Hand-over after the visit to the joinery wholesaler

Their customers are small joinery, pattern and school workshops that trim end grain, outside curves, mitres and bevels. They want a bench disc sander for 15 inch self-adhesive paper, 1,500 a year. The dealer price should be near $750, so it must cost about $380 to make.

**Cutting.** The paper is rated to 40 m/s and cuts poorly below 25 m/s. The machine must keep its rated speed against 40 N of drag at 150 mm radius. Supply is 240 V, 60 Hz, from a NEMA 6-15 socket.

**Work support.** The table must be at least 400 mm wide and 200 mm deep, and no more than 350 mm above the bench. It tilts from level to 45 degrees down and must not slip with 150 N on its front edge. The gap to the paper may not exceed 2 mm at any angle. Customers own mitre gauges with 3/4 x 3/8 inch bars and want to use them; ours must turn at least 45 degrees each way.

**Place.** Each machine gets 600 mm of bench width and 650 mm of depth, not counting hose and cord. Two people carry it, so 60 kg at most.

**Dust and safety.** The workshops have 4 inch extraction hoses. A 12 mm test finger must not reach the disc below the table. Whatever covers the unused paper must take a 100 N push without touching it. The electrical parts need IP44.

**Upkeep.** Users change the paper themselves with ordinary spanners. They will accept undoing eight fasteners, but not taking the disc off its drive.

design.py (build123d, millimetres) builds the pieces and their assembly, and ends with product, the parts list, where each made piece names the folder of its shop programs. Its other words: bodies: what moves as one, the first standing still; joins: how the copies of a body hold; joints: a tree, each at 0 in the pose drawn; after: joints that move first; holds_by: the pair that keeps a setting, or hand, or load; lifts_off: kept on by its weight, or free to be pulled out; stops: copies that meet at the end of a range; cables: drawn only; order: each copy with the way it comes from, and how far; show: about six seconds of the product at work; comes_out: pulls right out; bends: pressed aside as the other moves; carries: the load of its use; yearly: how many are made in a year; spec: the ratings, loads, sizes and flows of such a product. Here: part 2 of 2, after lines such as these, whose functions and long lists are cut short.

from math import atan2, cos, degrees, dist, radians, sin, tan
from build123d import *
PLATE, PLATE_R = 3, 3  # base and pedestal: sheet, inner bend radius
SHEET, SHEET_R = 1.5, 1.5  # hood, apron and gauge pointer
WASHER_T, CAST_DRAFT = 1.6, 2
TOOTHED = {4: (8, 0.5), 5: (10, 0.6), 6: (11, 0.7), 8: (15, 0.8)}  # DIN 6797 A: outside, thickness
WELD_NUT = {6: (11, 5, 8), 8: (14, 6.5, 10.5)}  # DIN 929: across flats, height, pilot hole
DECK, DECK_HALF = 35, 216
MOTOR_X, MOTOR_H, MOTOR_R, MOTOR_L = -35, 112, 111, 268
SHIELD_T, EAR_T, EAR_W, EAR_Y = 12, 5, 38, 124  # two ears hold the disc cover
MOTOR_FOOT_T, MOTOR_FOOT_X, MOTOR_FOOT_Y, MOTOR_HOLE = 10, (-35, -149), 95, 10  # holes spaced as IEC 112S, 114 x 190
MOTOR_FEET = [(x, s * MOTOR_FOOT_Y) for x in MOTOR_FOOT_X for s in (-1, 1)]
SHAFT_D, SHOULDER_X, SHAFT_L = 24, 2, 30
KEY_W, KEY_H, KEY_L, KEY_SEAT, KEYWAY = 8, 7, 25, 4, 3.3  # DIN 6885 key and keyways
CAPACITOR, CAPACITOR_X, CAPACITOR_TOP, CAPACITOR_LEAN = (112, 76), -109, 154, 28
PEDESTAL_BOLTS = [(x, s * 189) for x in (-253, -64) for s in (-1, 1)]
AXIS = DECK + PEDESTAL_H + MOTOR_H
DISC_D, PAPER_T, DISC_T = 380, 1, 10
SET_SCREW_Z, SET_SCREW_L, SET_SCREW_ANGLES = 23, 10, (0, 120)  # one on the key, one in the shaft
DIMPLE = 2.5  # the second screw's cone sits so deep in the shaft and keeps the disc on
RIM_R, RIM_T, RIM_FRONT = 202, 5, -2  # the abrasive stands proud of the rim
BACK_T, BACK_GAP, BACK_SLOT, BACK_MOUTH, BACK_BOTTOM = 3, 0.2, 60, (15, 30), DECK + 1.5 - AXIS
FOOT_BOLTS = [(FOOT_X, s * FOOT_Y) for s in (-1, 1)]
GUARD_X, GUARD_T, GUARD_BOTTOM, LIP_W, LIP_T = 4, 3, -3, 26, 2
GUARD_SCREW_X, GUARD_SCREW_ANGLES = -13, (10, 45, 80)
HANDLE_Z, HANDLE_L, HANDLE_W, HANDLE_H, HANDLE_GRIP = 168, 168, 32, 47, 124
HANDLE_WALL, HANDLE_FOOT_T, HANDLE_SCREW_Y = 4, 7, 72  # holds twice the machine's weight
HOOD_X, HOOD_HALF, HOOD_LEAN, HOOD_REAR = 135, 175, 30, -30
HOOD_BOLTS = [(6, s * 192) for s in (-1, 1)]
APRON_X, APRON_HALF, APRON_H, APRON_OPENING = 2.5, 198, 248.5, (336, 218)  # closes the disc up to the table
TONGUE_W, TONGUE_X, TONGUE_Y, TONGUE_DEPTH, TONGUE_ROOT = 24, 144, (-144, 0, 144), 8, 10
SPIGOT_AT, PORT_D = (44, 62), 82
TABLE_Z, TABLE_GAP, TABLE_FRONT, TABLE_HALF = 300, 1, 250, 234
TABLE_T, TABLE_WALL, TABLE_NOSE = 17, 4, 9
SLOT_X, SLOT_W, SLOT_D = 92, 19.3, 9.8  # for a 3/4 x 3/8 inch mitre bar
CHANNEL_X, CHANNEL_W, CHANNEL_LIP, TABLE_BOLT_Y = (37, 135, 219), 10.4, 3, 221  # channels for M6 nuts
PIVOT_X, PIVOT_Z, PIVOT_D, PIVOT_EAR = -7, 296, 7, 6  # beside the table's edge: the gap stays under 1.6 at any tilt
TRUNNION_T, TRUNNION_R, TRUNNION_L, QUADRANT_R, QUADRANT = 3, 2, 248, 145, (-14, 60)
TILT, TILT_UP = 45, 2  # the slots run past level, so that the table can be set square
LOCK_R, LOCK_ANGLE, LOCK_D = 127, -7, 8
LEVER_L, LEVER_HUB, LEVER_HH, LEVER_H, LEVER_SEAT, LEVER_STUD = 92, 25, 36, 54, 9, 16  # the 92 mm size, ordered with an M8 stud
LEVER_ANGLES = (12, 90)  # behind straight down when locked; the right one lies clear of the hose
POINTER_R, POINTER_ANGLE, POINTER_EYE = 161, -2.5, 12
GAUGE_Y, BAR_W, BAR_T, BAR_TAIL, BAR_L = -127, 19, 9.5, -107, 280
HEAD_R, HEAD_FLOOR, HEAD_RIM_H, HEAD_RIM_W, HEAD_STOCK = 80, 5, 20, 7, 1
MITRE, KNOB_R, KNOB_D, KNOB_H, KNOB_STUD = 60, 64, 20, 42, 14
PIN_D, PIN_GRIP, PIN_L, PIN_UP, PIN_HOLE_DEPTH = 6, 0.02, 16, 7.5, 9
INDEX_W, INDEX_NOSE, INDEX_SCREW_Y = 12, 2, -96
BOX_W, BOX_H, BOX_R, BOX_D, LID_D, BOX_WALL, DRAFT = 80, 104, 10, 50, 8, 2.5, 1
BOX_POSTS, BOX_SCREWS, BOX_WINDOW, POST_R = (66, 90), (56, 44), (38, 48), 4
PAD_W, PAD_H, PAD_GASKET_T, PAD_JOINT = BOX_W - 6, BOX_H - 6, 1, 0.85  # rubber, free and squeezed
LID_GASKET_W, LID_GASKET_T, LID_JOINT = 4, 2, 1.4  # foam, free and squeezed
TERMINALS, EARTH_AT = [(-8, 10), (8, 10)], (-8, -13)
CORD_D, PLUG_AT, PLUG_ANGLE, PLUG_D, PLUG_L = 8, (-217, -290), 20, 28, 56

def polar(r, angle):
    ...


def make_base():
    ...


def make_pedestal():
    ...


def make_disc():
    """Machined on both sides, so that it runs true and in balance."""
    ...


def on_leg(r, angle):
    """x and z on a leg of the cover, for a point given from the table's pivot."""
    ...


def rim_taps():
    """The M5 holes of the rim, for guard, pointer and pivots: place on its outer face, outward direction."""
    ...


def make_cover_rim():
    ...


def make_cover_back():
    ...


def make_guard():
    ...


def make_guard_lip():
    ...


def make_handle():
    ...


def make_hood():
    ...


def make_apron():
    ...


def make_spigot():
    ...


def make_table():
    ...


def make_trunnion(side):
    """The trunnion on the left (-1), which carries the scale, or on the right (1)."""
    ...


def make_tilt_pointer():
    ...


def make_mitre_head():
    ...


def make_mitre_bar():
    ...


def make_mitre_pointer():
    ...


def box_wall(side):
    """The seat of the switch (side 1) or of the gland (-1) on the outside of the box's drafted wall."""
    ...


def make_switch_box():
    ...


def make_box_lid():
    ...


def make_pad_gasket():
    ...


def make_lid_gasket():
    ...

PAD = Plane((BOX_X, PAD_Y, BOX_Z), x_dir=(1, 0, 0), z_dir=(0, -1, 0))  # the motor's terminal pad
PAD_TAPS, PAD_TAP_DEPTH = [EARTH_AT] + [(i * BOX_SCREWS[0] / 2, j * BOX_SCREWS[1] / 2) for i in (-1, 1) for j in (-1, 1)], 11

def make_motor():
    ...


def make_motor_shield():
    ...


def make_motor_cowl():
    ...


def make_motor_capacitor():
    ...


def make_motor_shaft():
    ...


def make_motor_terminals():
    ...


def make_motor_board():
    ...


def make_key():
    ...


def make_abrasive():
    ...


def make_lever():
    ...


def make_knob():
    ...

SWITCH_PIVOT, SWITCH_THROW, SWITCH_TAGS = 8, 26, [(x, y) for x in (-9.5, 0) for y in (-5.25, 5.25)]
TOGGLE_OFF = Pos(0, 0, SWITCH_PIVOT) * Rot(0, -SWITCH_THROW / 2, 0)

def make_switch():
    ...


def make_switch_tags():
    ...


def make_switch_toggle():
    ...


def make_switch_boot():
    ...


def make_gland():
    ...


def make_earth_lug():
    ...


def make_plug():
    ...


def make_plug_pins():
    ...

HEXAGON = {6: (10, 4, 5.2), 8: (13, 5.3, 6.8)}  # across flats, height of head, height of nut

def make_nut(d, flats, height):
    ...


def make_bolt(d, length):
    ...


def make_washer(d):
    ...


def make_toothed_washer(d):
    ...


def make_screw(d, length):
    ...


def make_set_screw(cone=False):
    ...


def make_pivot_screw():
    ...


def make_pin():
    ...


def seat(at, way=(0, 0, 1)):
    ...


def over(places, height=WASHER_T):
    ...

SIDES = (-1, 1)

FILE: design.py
ON_DECK, ON_AXIS, ON_MOTOR, ON_GAUGE = Pos(0, 0, DECK), Pos(0, 0, AXIS), Pos(MOTOR_X, 0, AXIS), Pos(SLOT_X, GAUGE_Y, TABLE_Z)
ON_DISC = Plane((-PAPER_T, 0, AXIS), x_dir=(0, 0, 1), z_dir=(-1, 0, 0)).location
ON_PAD = ON_MOTOR * PAD.location
ON_BOX = ON_PAD * Pos(0, 0, PAD_JOINT + BOX_D) * Rot(0, 180, 0)
ON_LID = ON_PAD * Pos(0, 0, PAD_JOINT + BOX_D + LID_JOINT)

ON_SWITCH = ON_BOX * box_wall(1).offset(-BOX_WALL).location
ON_GLAND = ON_BOX * box_wall(-1).location
ON_HANDLE = Plane((MOTOR_X, 0, AXIS + HANDLE_Z), x_dir=(0, 1, 0), z_dir=(-1, 0, 0)).location
ON_PLUG = Plane((*PLUG_AT, PLUG_D / 2), x_dir=polar(1, PLUG_ANGLE - 90), z_dir=polar(-1, PLUG_ANGLE)).location
LOCK_X, LOCK_Z = on_leg(LOCK_R, LOCK_ANGLE)
LOCKS = [Plane((LOCK_X, s * (RIM_R + TRUNNION_T), AXIS + LOCK_Z), x_dir=(-sin(radians(a)), 0, -cos(radians(a))), z_dir=(0, s, 0)).location for s, a in zip(SIDES, LEVER_ANGLES)]

if __name__ == "__main__":
    frame_seats = [Pos(x, y, DECK + PLATE) for x, y in PEDESTAL_BOLTS] + [seat((MOTOR_X - EAR_T, s * EAR_Y, AXIS), (-1, 0, 0)) for s in SIDES]
    foot_seats = [Pos(x, y, DECK + BACK_T) for x, y in FOOT_BOLTS]
    motor_seats = [ON_MOTOR * Pos(x, y, MOTOR_FOOT_T - MOTOR_H) for x, y in MOTOR_FEET]
    hood_seats = [Pos(x, y, DECK + SHEET) for x, y in HOOD_BOLTS]
    table_seats = [seat((x, s * TABLE_BOLT_Y, TABLE_Z - TABLE_T - TRUNNION_T), (0, 0, -1)) for s in SIDES for x in CHANNEL_X]
    weld_seats_m8 = ([seat((x, y, DECK - PLATE), (0, 0, -1)) for x, y in PEDESTAL_BOLTS + FOOT_BOLTS]
                     + [seat((MOTOR_X + BACK_T, s * EAR_Y, AXIS), (1, 0, 0)) for s in SIDES]
                     + [seat((LOCK_X, s * (RIM_R - RIM_T), AXIS + LOCK_Z), (0, -s, 0)) for s in SIDES]
                     + [ON_MOTOR * seat((x, y, -MOTOR_H - PLATE), (0, 0, -1)) for x, y in MOTOR_FEET])
    weld_seats_m6 = ([seat((x, y, DECK - PLATE), (0, 0, -1)) for x, y in HOOD_BOLTS]
                     + [seat((MOTOR_X + BACK_T, s * HANDLE_SCREW_Y, AXIS + HANDLE_Z), (1, 0, 0)) for s in SIDES])
    taps = [ON_AXIS * seat(at, way) for at, way in rim_taps()]
    guard_seats = over(taps[:3], LIP_T)
    pointer_seat = Pos(PIVOT_X, -RIM_R, PIVOT_Z) * Plane.XZ.location * Rot(0, 0, POINTER_ANGLE) * Pos(0, -POINTER_R)
    on_key, in_shaft = (ON_DISC * seat((*polar(SHAFT_D / 2 + tip + SET_SCREW_L, a), SET_SCREW_Z), polar(1, a)) for a, tip in zip(SET_SCREW_ANGLES, (KEY_H - KEY_SEAT, -DIMPLE)))
    knob_seat = ON_GAUGE * Pos(0, -KNOB_R, HEAD_FLOOR)

    assembly = Compound(children=[
        Location() * make_base(),  # Base-1
        ON_DECK * make_pedestal(),  # Pedestal-1
        ON_MOTOR * make_motor(),  # Motor-1
        ON_MOTOR * make_motor_shield(),  # Motor shield-1
        ON_MOTOR * make_motor_cowl(),  # Motor cowl-1
        ON_MOTOR * Rot(CAPACITOR_LEAN, 0, 0) * make_motor_capacitor(),  # Motor capacitor-1
        ON_MOTOR * make_motor_shaft(),  # Motor shaft-1
        ON_PAD * make_motor_board(),  # Motor terminal block-1
        ON_PAD * Pos(0, 0, 6) * make_motor_terminals(),  # Motor terminals-1
        ON_MOTOR * Pos(SHOULDER_X + SHAFT_L / 2, 0, SHAFT_D / 2 - KEY_SEAT) * make_key(),  # Key-1
        ON_DISC * make_disc(),  # Disc-1
        on_key * make_set_screw(),  # Set screw-1
        in_shaft * make_set_screw(cone=True),  # Cone screw-1
        ON_DISC * make_abrasive(),  # Abrasive-1
        ON_AXIS * make_cover_rim(),  # Cover rim-1
        ON_AXIS * Plane.YZ.offset(MOTOR_X).location * make_cover_back(),  # Cover back-1
        ON_AXIS * Plane.YZ.offset(GUARD_X).location * make_guard(),  # Guard-1
        ON_AXIS * Plane.YZ.offset(GUARD_X).location * make_guard_lip(),  # Guard lip-1
        *[place * make_screw(5, 8) for place in over(guard_seats, TOOTHED[5][1])],  # Guard screw
        ON_HANDLE * make_handle(),  # Handle-1
        *[ON_HANDLE * Pos(s * HANDLE_SCREW_Y, 0, HANDLE_FOOT_T) * make_screw(6, 16) for s in SIDES],  # Handle screw
        ON_DECK * make_hood(),  # Hood-1
        ON_DECK * Plane.YZ.offset(APRON_X).location * make_apron(),  # Apron-1
        ON_DECK * seat((SPIGOT_AT[0], HOOD_HALF, SPIGOT_AT[1]), (0, 1, 0)) * make_spigot(),  # Spigot-1
        Pos(0, 0, TABLE_Z) * make_table(),  # Table-1
        Pos(PIVOT_X, -RIM_R, PIVOT_Z) * make_trunnion(-1),  # Left trunnion-1
        Pos(PIVOT_X, RIM_R, PIVOT_Z) * make_trunnion(1),  # Right trunnion-1
        *[place * make_pivot_screw() for place in taps[4:]],  # Pivot screw
        *[place * make_lever() for place in over(LOCKS)],  # Locking lever
        *[place * make_washer(8) for place in LOCKS],  # Lever washer
        pointer_seat * make_tilt_pointer(),  # Tilt pointer-1
        pointer_seat * Pos(0, 0, TRUNNION_T) * make_screw(5, 8),  # Pointer screw-1
        ON_GAUGE * make_mitre_bar(),  # Mitre bar-1
        ON_GAUGE * Pos(0, 0, PIN_UP - PIN_L) * make_pin(),  # Mitre pin-1
        ON_GAUGE * make_mitre_head(),  # Mitre head-1
        knob_seat * make_washer(6),  # Knob washer-1
        knob_seat * Pos(0, 0, WASHER_T) * make_knob(),  # Mitre knob-1
        ON_GAUGE * make_mitre_pointer(),  # Mitre pointer-1
        ON_GAUGE * Pos(0, INDEX_SCREW_Y, SHEET) * make_screw(4, 8),  # Gauge screw-1
        ON_BOX * make_switch_box(),  # Switch box-1
        ON_PAD * Pos(0, 0, (PAD_JOINT - PAD_GASKET_T) / 2) * make_pad_gasket(),  # Pad gasket-1
        *[ON_PAD * Pos(x, y, PAD_JOINT + BOX_WALL) * make_screw(4, 12) for x, y in PAD_TAPS[1:]],  # Box screw
        ON_LID * Pos(0, 0, -(LID_JOINT + LID_GASKET_T) / 2) * make_lid_gasket(),  # Lid gasket-1
        ON_LID * make_box_lid(),  # Box lid-1
        *[ON_LID * place * make_screw(3.5, 19) for place in over(GridLocations(*BOX_POSTS, 2, 2), LID_D)],  # Lid screw
        ON_SWITCH * make_switch(),  # Switch-1
        ON_SWITCH * make_switch_tags(),  # Switch terminals-1
        ON_SWITCH * TOGGLE_OFF * make_switch_toggle(),  # Switch toggle-1
        ON_SWITCH * Pos(0, 0, BOX_WALL) * make_nut(12, 14, 2.5),  # Switch nut-1
        ON_SWITCH * Pos(0, 0, BOX_WALL) * make_switch_boot(),  # Switch boot-1
        ON_GLAND * make_gland(),  # Cable gland-1
        ON_GLAND * Pos(0, 0, -BOX_WALL - 6) * make_nut(20.4, 27, 6),  # Gland nut-1
        ON_PAD * Pos(*EARTH_AT) * make_earth_lug(),  # Earth lug-1
        ON_PAD * Pos(*EARTH_AT, 0.8) * make_toothed_washer(4),  # Toothed washer M4-1
        ON_PAD * Pos(*EARTH_AT, 0.8 + TOOTHED[4][1]) * make_screw(4, 8),  # Earth screw-1
        ON_PLUG * make_plug(),  # Plug-1
        ON_PLUG * make_plug_pins(),  # Plug pins-1
        *[place * make_bolt(8, 16) for place in over(frame_seats, TOOTHED[8][1]) + over(foot_seats)],  # Frame bolt
        *[place * make_bolt(8, 25) for place in over(motor_seats, TOOTHED[8][1])],  # Motor bolt
        *[place * make_washer(8) for place in foot_seats],  # Washer M8
        *[place * make_toothed_washer(8) for place in frame_seats + motor_seats],  # Toothed washer M8
        *[place * make_toothed_washer(6) for place in hood_seats],  # Toothed washer M6
        *[place * make_toothed_washer(5) for place in guard_seats],  # Toothed washer M5
        *[place * make_bolt(6, 12) for place in over(hood_seats, TOOTHED[6][1])],  # Hood bolt
        *[place * make_bolt(6, 16) for place in over(table_seats)],  # Table bolt
        *[place * make_washer(6) for place in table_seats],  # Washer M6
        *[place * Rot(180, 0, 30) * make_nut(6, *HEXAGON[6][::2]) for place in over(table_seats, -TRUNNION_T - CHANNEL_LIP)],  # Table nut
        *[place * make_nut(8, *WELD_NUT[8][:2]) for place in weld_seats_m8],  # Weld nut M8
        *[place * make_nut(6, *WELD_NUT[6][:2]) for place in weld_seats_m6],  # Weld nut M6
    ])


def made(folder, material, finish):
    return {"folder": folder, "material": material, "finish": finish}


def unit(name, material, finish, grams, *threads):
    return {"bought": name, "material": material, "finish": finish, "grams": grams, "threads": list(threads)}


def thread(d, pitch, start, end, male=False):
    return {"male": male, "d": d, "pitch": pitch, "from": [0, 0, start], "to": [0, 0, end]}


def copies(name, first, last):
    return [f"{name}-{n}" for n in range(first, last + 1)]


def put(names, way, travel):
    return {"put": [names] if isinstance(names, str) else names, "from": list(way), "travel": travel}


def point(place, *at):
    return tuple((place * Pos(*at)).position)


def way(place, *along):
    return tuple((place * Pos(*along)).position - place.position)


def cable(d, finish, points):
    """A cable that runs smoothly through points of the frame."""
    around = zip([points[0], *points], [*points[1:], points[-1]])
    return {"d": d, "finish": finish, "through": [["frame", list(p), list((Vector(b) - Vector(a)).normalized())] for p, (a, b) in zip(points, around)]}


STEEL, MILD_SHEET = "mild steel S235", "steel DC01"
WHITE, BLACK, DARK = "#e4e5e6 paint", "#2f3033 paint", "blackened steel"
MOTOR = "single-phase capacitor motor for disc sanders, on feet, 1.5 kW, 240 V 60 Hz, 1720 rpm, anticlockwise at the shaft end, IP44, with manual-reset thermal cut-out"
SWITCH = "toggle switch M12, on-off, DPST, 20 A 250 V, 2 hp"
BOOT = "silicone half boot with its nut M12 x 1 for a toggle switch, IP65"
GLAND = "nylon dome cable gland PG13.5, tightened on an 8 mm cord"

PLUG = "NEMA mains plug 6-15P, 250 V 15 A, with 2 m of earthed cord"  # fused by the socket's 15 A breaker
MOTOR_PARTS = ["Motor-1", "Motor shield-1", "Motor cowl-1", "Motor capacitor-1", "Motor shaft-1", "Motor terminal block-1", "Motor terminals-1"]
ABOVE, BELOW, FRONT, BEHIND, LEFT, RIGHT = (0, 0, 1), (0, 0, -1), (1, 0, 0), (-1, 0, 0), (0, -1, 0), (0, 1, 0)
CORD_END, CORES = point(ON_GLAND, 0, 0, -16), ("black plastic", "red plastic")
HANK = [(-188, -166, 166), (-226, -196, 112), (-276, -234, 56), (-352, -272, 13), (-410, -284, 12), (-470, -285, 4), (-478, -312, 4), (-412, -346, 4),
        (-345, -318, 4), (-305, -258, 4), (-284, -238, 4), (-310, -240, 4), (-365, -292, 20), (-440, -268, 13), (-484, -250, 4), (-480, -284, 13),
        (-420, -315, 13), (-340, -325, 13), (-282, -362, 4), (-250, -355, 4), (-280, -328, 4), (-310, -318, 13)]
LEVERS_FREE = {"left lever": 90, "right lever": 90}

product = {
    "name": "Bench disc sander",
    "yearly": 1500,
    "pieces": {
        "Base": made("base", STEEL, BLACK),
        "Pedestal": made("pedestal", STEEL, WHITE),  # its corner seams are welded shut; the beads are left out
        "Disc": made("disc", "cast iron", "cast iron"),
        "Cover rim": made("cover_rim", STEEL, WHITE),
        "Cover back": made("cover_back", STEEL, WHITE),
        "Guard": made("guard", MILD_SHEET, WHITE),
        "Guard lip": made("guard_lip", MILD_SHEET, WHITE),
        "Handle": made("handle", "aluminium A356", BLACK),
        "Hood": made("hood", MILD_SHEET, WHITE),
        "Apron": made("apron", MILD_SHEET, WHITE),
        "Spigot": made("spigot", MILD_SHEET, WHITE),
        "Table": made("table", "aluminium 6063-T6", "aluminium"),
        "Left trunnion": made("left_trunnion", MILD_SHEET, BLACK),
        "Right trunnion": made("right_trunnion", MILD_SHEET, BLACK),

        "Tilt pointer": made("tilt_pointer", MILD_SHEET, "zinc steel"),
        "Mitre bar": made("mitre_bar", STEEL, "zinc steel"),
        "Mitre head": made("mitre_head", "aluminium A356", BLACK),
        "Mitre pointer": made("mitre_pointer", MILD_SHEET, "zinc steel"),
        "Switch box": made("switch_box", "ABS V0", "black plastic"),
        "Box lid": made("box_lid", "ABS V0", "black plastic"),
        "Pad gasket": made("pad_gasket", "rubber NBR", "black rubber"),
        "Lid gasket": made("lid_gasket", "foam", "black rubber"),  # closed-cell EPDM
        "Motor": unit(MOTOR, "aluminium", "aluminium", 15000, *[
            {**thread(4, 0.7, 0, 0), "from": point(PAD.location, x, y, 0), "to": point(PAD.location, x, y, -PAD_TAP_DEPTH)} for x, y in PAD_TAPS]),
        "Motor shield": unit(MOTOR, "aluminium", BLACK, 900),
        "Motor cowl": unit(MOTOR, "mild steel", BLACK, 600),
        "Motor capacitor": unit(MOTOR, "mild steel", BLACK, 400),
        "Motor shaft": unit(MOTOR, "steel C45", "steel", 1850),  # its dimple is spotted through the hub
        "Motor terminal block": unit(MOTOR, "bakelite", "black plastic", 10),
        "Motor terminals": unit(MOTOR, "brass", "brass", 4),
        "Key": unit("parallel key DIN6885 A 8 x 7 x 25, steel C45", "steel C45", "steel", 10),
        "Abrasive": unit("self-adhesive abrasive disc 380 mm, 80 grit", "paper", "#6b6664 paint", 90),
        "Locking lever": unit("adjustable clamping lever M8 x 16, lever 92 mm, zinc", "zinc die casting", BLACK, 170, thread(8, 1.25, 0, -LEVER_STUD, True)),
        "Mitre knob": unit("fluted grip knob 20 x 42 with steel stud M6 x 14", "PA6", "black plastic", 18, thread(6, 1, 0, -KNOB_STUD, True)),
        "Pivot screw": unit("slotted shoulder screw DIN 923 M5 x 4", "steel", DARK, 4, thread(5, 0.8, 0, -7, True)),  # set in thread-locking compound
        "Cone screw": unit("cone-point set screw ISO 4027 M8 x 10", "steel", DARK, 2.5, thread(8, 1.25, 0, 3 - SET_SCREW_L, True)),  # likewise
        "Switch": unit(SWITCH, "thermoset plastic", "black plastic", 23, thread(12, 1, 0, 12, True)),
        "Switch terminals": unit(SWITCH, "brass", "brass", 1.3),
        "Switch toggle": unit(SWITCH, "brass", "chrome", 6),
        "Switch nut": unit(BOOT, "brass", "chrome", 1.2, thread(12, 1, 0, 2.5)),
        "Switch boot": unit(BOOT, "silicone", "grey rubber", 2),
        "Cable gland": unit(GLAND, "PA6", "black plastic", 13, thread(20.4, 1.41, 0, -9, True)),
        "Gland nut": unit("locknut PG13.5, nylon", "PA6", "black plastic", 2, thread(20.4, 1.41, 0, 6)),
        "Earth lug": unit("bare crimp ring terminal M4, 1.5-2.5 mm2", "copper, tinned", "tin", 1),
        **{f"Toothed washer M{d}": unit(f"toothed lock washer DIN 6797 A for M{d}", "spring steel", DARK, grams)  # they lock, and bite through the paint to earth base, pedestal, hood and cover
           for d, grams in ((4, 0.1), (5, 0.2), (6, 0.3), (8, 0.6))},
        "Plug": unit(PLUG, "PVC", "black plastic", 25),
        "Plug pins": unit(PLUG, "brass", "brass", 7),
        "Weld nut M8": unit("hexagon weld nut DIN 929 M8", "mild steel", "steel", 5, thread(8, 1.25, 0, WELD_NUT[8][1])),
        "Weld nut M6": unit("hexagon weld nut DIN 929 M6", "mild steel", "steel", 3, thread(6, 1, 0, WELD_NUT[6][1])),
        **{name: {"bought": standard, "finish": DARK} for name, standard in {
            "Frame bolt": "ISO4017 M8x16", "Motor bolt": "ISO4017 M8x25", "Washer M8": "ISO7089 M8", "Lever washer": "ISO7089 M8",
            "Hood bolt": "ISO4017 M6x12", "Table bolt": "ISO4017 M6x16", "Table nut": "ISO4032 M6", "Washer M6": "ISO7089 M6", "Knob washer": "ISO7089 M6",
            "Set screw": "ISO4026 M8x10", "Handle screw": "ISO7045 M6x16", "Pointer screw": "ISO7045 M5x8"}.items()},  # these three are set in thread-locking compound
        **{name: {"bought": standard} for name, standard in {
            "Guard screw": "ISO7045 M5x8", "Gauge screw": "ISO7045 M4x8", "Earth screw": "ISO7045 M4x8", "Box screw": "ISO7045 M4x12",
            "Lid screw": "TAPPING 3.5x19", "Mitre pin": "ISO2338 6x16"}.items()},
    },
    "bodies": {
        "frame": ["Base-1"],
        "rotor": ["Motor shaft-1", "Key-1", "Disc-1", "Abrasive-1", "Set screw-1", "Cone screw-1"],
        "toggle": ["Switch toggle-1"],
        "left lever": ["Locking lever-1"],
        "right lever": ["Locking lever-2"],
        "table": ["Table-1", "Left trunnion-1", "Right trunnion-1", *copies("Table bolt", 1, 6), *copies("Table nut", 1, 6), *copies("Washer M6", 1, 6)],
        "gauge": ["Mitre bar-1", "Mitre pin-1", "Mitre pointer-1", "Gauge screw-1", "Knob washer-1"],
        "head": ["Mitre head-1"],
        "knob": ["Mitre knob-1"],
    },
    "joins": [
        ["Cover back-1", "Cover rim-1", "weld"],  # MIG stitches
        ["Guard lip-1", "Guard-1", "weld"],  # MIG, dressed flush
        ["Apron-1", "Hood-1", "weld"],  # MIG stitches
        ["Spigot-1", "Hood-1", "weld"],  # MIG, round the port
        *[[nut, "Base-1", "weld"] for nut in copies("Weld nut M8", 1, 6) + copies("Weld nut M6", 1, 2)],  # projection welds
        *[[nut, "Cover back-1", "weld"] for nut in copies("Weld nut M8", 7, 8) + copies("Weld nut M6", 3, 4)],
        *[[nut, "Cover rim-1", "weld"] for nut in copies("Weld nut M8", 9, 10)],
        *[[nut, "Pedestal-1", "weld"] for nut in copies("Weld nut M8", 11, 14)],
        ["Abrasive-1", "Disc-1", "glue"],  # its own adhesive; it peels off when worn
        ["Mitre pin-1", "Mitre bar-1", "press"],
    ],
    "joints": [
        {"name": "disc", "type": "hinge", "on": "frame", "moves": "rotor", "at": [0, 0, AXIS], "axis": FRONT},
        {"name": "switch", "type": "hinge", "on": "frame", "moves": "toggle", "at": point(ON_SWITCH, 0, 0, SWITCH_PIVOT), "axis": way(ON_SWITCH, 0, 1, 0), "range": [0, SWITCH_THROW]},
        *[{"name": name, "type": "screw", "on": "frame", "moves": name, "at": point(lock, 0, 0, 0), "axis": way(lock, 0, 0, 1), "pitch": 1.25, "range": [0, 1890], "comes_out": True}
          for name, lock in zip(LEVERS_FREE, LOCKS)],
        {"name": "tilt", "type": "hinge", "on": "frame", "moves": "table", "at": [PIVOT_X, 0, PIVOT_Z], "axis": RIGHT, "range": [-TILT_UP, TILT],
         "after": LEVERS_FREE, "holds_by": ["Lever washer-1", "Left trunnion-1"]},  # the right lever clamps its trunnion likewise
        {"name": "feed", "type": "slide", "on": "table", "moves": "gauge", "at": point(ON_GAUGE, 0, 0, 0), "axis": RIGHT, "range": [s * (TABLE_HALF - 20) - GAUGE_Y for s in SIDES], "lifts_off": True},
        {"name": "knob", "type": "screw", "on": "gauge", "moves": "knob", "at": point(ON_GAUGE, 0, -KNOB_R, 0), "axis": ABOVE, "pitch": 1, "range": [0, 2700], "comes_out": True},
        {"name": "mitre", "type": "hinge", "on": "gauge", "moves": "head", "at": point(ON_GAUGE, 0, 0, 0), "axis": ABOVE, "range": [-MITRE, MITRE],
         "after": {"knob": 180}, "holds_by": ["Knob washer-1", "Mitre head-1"]},
    ],
    "stops": [
        *[{"joint": "tilt", "at": angle, "between": ["Left trunnion-1", "Locking lever-1"]} for angle in (-TILT_UP, TILT)],
        *[{"joint": "mitre", "at": angle, "between": ["Mitre head-1", "Mitre knob-1"]} for angle in (-MITRE, MITRE)],
    ],
    "bends": [["Switch boot-1", "Switch toggle-1"]],
    "cables": [
        cable(CORD_D, "black rubber", [CORD_END, point(ON_GLAND, 0, 0, 8), point(ON_GLAND, 0, 0, 28), point(ON_GLAND, 0, 0, 33), *HANK, point(ON_PLUG, 0, 0, PLUG_L + 10), point(ON_PLUG, 0, 0, PLUG_L)]),
        *[cable(2.8, colour, [CORD_END, point(ON_SWITCH, *tag, -60), point(ON_SWITCH, *tag, -40), point(ON_SWITCH, *tag, -28)]) for colour, tag in zip(CORES, SWITCH_TAGS[2:])],
        *[cable(2.8, colour, [point(ON_SWITCH, *tag, -28), point(ON_SWITCH, *tag, -33), point(ON_PAD, *stud, 19), point(ON_PAD, *stud, 14)])
          for colour, tag, stud in zip(CORES, SWITCH_TAGS[:2], TERMINALS)],
        cable(2.8, "green and yellow plastic", [CORD_END, point(ON_PAD, 14, -17, 16), point(ON_PAD, 11, EARTH_AT[1], 4), point(ON_PAD, EARTH_AT[0] + 12, EARTH_AT[1], 2)]),
    ],
    "order": [
        {"group": "guard", "steps": [{"put": ["Guard-1"]}, put("Guard lip-1", BEHIND, 30)]},
        {"group": "hood", "steps": [{"put": ["Hood-1"]}, put("Apron-1", ABOVE, 150), put("Spigot-1", RIGHT, 50)]},
        {"group": "pedestal", "steps": [{"put": ["Pedestal-1"]}, put(copies("Weld nut M8", 11, 14), BELOW, 160)]},
        {"group": "box", "steps": [
            {"put": ["Switch box-1"]},
            {"put": ["Switch-1", "Switch terminals-1", "Switch toggle-1"], "path": [way(ON_SWITCH, 0, 0, -13), way(ON_SWITCH, 4, 0, -20), [0, -50, 0]]},
            {"put": ["Switch nut-1", "Switch boot-1"], "path": [way(ON_SWITCH, 0, 0, 10), way(ON_SWITCH, -4, 0, 20)]},
            put("Cable gland-1", way(ON_GLAND, 0, 0, 1), 20),
            {"put": ["Gland nut-1"], "path": [way(ON_GLAND, 0, 0, -10), [0, -50, 0]]}]},
        {"group": "table", "steps": [
            {"put": ["Table-1"]},
            put(copies("Table nut", 1, 3), LEFT, 25), put(copies("Table nut", 4, 6), RIGHT, 25),
            put(["Left trunnion-1", "Right trunnion-1"], BELOW, 30),
            put(copies("Washer M6", 1, 6), BELOW, 20), put(copies("Table bolt", 1, 6), BELOW, 20)]},
        {"group": "cover", "steps": [
            {"put": ["Cover rim-1"]},
            put("Weld nut M8-9", RIGHT, 20), put("Weld nut M8-10", LEFT, 20),
            put("Cover back-1", BEHIND, 30),
            put(copies("Weld nut M8", 7, 8) + copies("Weld nut M6", 3, 4), FRONT, 40),
            put("Handle-1", BEHIND, 30), put(copies("Handle screw", 1, 2), BEHIND, 20),
            put("@table", FRONT, 300),
            *[put(f"{name}-{n}", side, 30) for name in ("Pivot screw", "Lever washer", "Locking lever") for n, side in ((1, LEFT), (2, RIGHT))],
            put("Tilt pointer-1", LEFT, 10), put("Pointer screw-1", LEFT, 12),
            put("@guard", FRONT, 40),
            *[put(f"{name}-{n}", (0, *polar(1, a)), 15) for name in ("Toothed washer M5", "Guard screw") for n, a in enumerate(GUARD_SCREW_ANGLES, 1)]]},
        {"group": "gauge", "steps": [
            {"put": ["Mitre bar-1"]},
            put("Mitre pin-1", ABOVE, 15), put("Mitre head-1", ABOVE, 20), put("Knob washer-1", ABOVE, 25), put("Mitre knob-1", ABOVE, 35),
            put("Mitre pointer-1", ABOVE, 30), put("Gauge screw-1", ABOVE, 30)]},
        {"put": ["Base-1"]},
        put(copies("Weld nut M8", 1, 6) + copies("Weld nut M6", 1, 2), BELOW, 40),
        put("@pedestal", ABOVE, 30),
        put(copies("Toothed washer M8", 1, 4), ABOVE, 20), put(copies("Frame bolt", 1, 4), ABOVE, 20),
        put(MOTOR_PARTS, ABOVE, 40), put(copies("Toothed washer M8", 7, 10), ABOVE, 5), put(copies("Motor bolt", 1, 4), ABOVE, 26),
        put("Pad gasket-1", LEFT, 20), put("@box", LEFT, 40), put(copies("Box screw", 1, 4), LEFT, 60),
        put(["Plug-1", "Plug pins-1"], ABOVE, 30),  # its cord is led through the gland and wired here
        put("Earth lug-1", LEFT, 60), put("Toothed washer M4-1", LEFT, 60), put("Earth screw-1", LEFT, 60),
        put("Lid gasket-1", LEFT, 20), put("Box lid-1", LEFT, 20), put(copies("Lid screw", 1, 4), LEFT, 25),
        put("Key-1", ABOVE, 10), put("Disc-1", FRONT, 40),
        put("Set screw-1", ABOVE, 180), put("Cone screw-1", way(ON_DISC, *polar(1, SET_SCREW_ANGLES[1]), 0), 180),
        put("Abrasive-1", FRONT, 20),
        {"put": ["@hood"], "path": [[0, 0, TONGUE_DEPTH + 1], [200, 0, 0]]},
        *[{"put": [f"{name}-{n}"], "path": [[0, 0, 13], [0, s * 60, 0]]} for name in ("Toothed washer M6", "Hood bolt") for n, s in enumerate(SIDES, 1)],
        put("@cover", ABOVE, 470),
        put(copies("Toothed washer M8", 5, 6), BEHIND, 10), put(copies("Frame bolt", 5, 6), BEHIND, 20),
        *[{"put": [f"{name}-{first + n}"], "path": [[0, 0, 17], [0, s * 60, 0]]} for name, first in (("Washer M8", 1), ("Frame bolt", 7)) for n, s in enumerate(SIDES)],
        put("@gauge", ABOVE, 30),
    ],
    "show": [
        {"move": {"switch": SWITCH_THROW}, "seconds": 0.3},
        {"move": {"disc": 1440, "feed": 110}, "seconds": 2, "steady": True},
        {"move": {"switch": 0, "feed": 0}, "seconds": 0.6},
        {"move": {"knob": 180, **LEVERS_FREE}, "seconds": 0.6},
        {"move": {"mitre": 30, "tilt": TILT}, "seconds": 1.3},
        {"move": {"knob": 0, "left lever": 0, "right lever": 0}, "seconds": 0.5},
        {"move": {"switch": SWITCH_THROW}, "seconds": 0.2},
        {"move": {"disc": 2520, "feed": 60}, "seconds": 1.2, "steady": True},
    ],
    "carries": [{"on": ["Table-1"], "newtons": 150}],
    "spec": {"volts": 240, "watts": 1500, "ip": 44, "loads": [
        {"joint": "disc", "newton_metres": 10},
        {"on": "Handle-1", "newtons": 1040, "way": ABOVE},
        {"on": "Guard-1", "newtons": 100, "way": BEHIND}]},
}
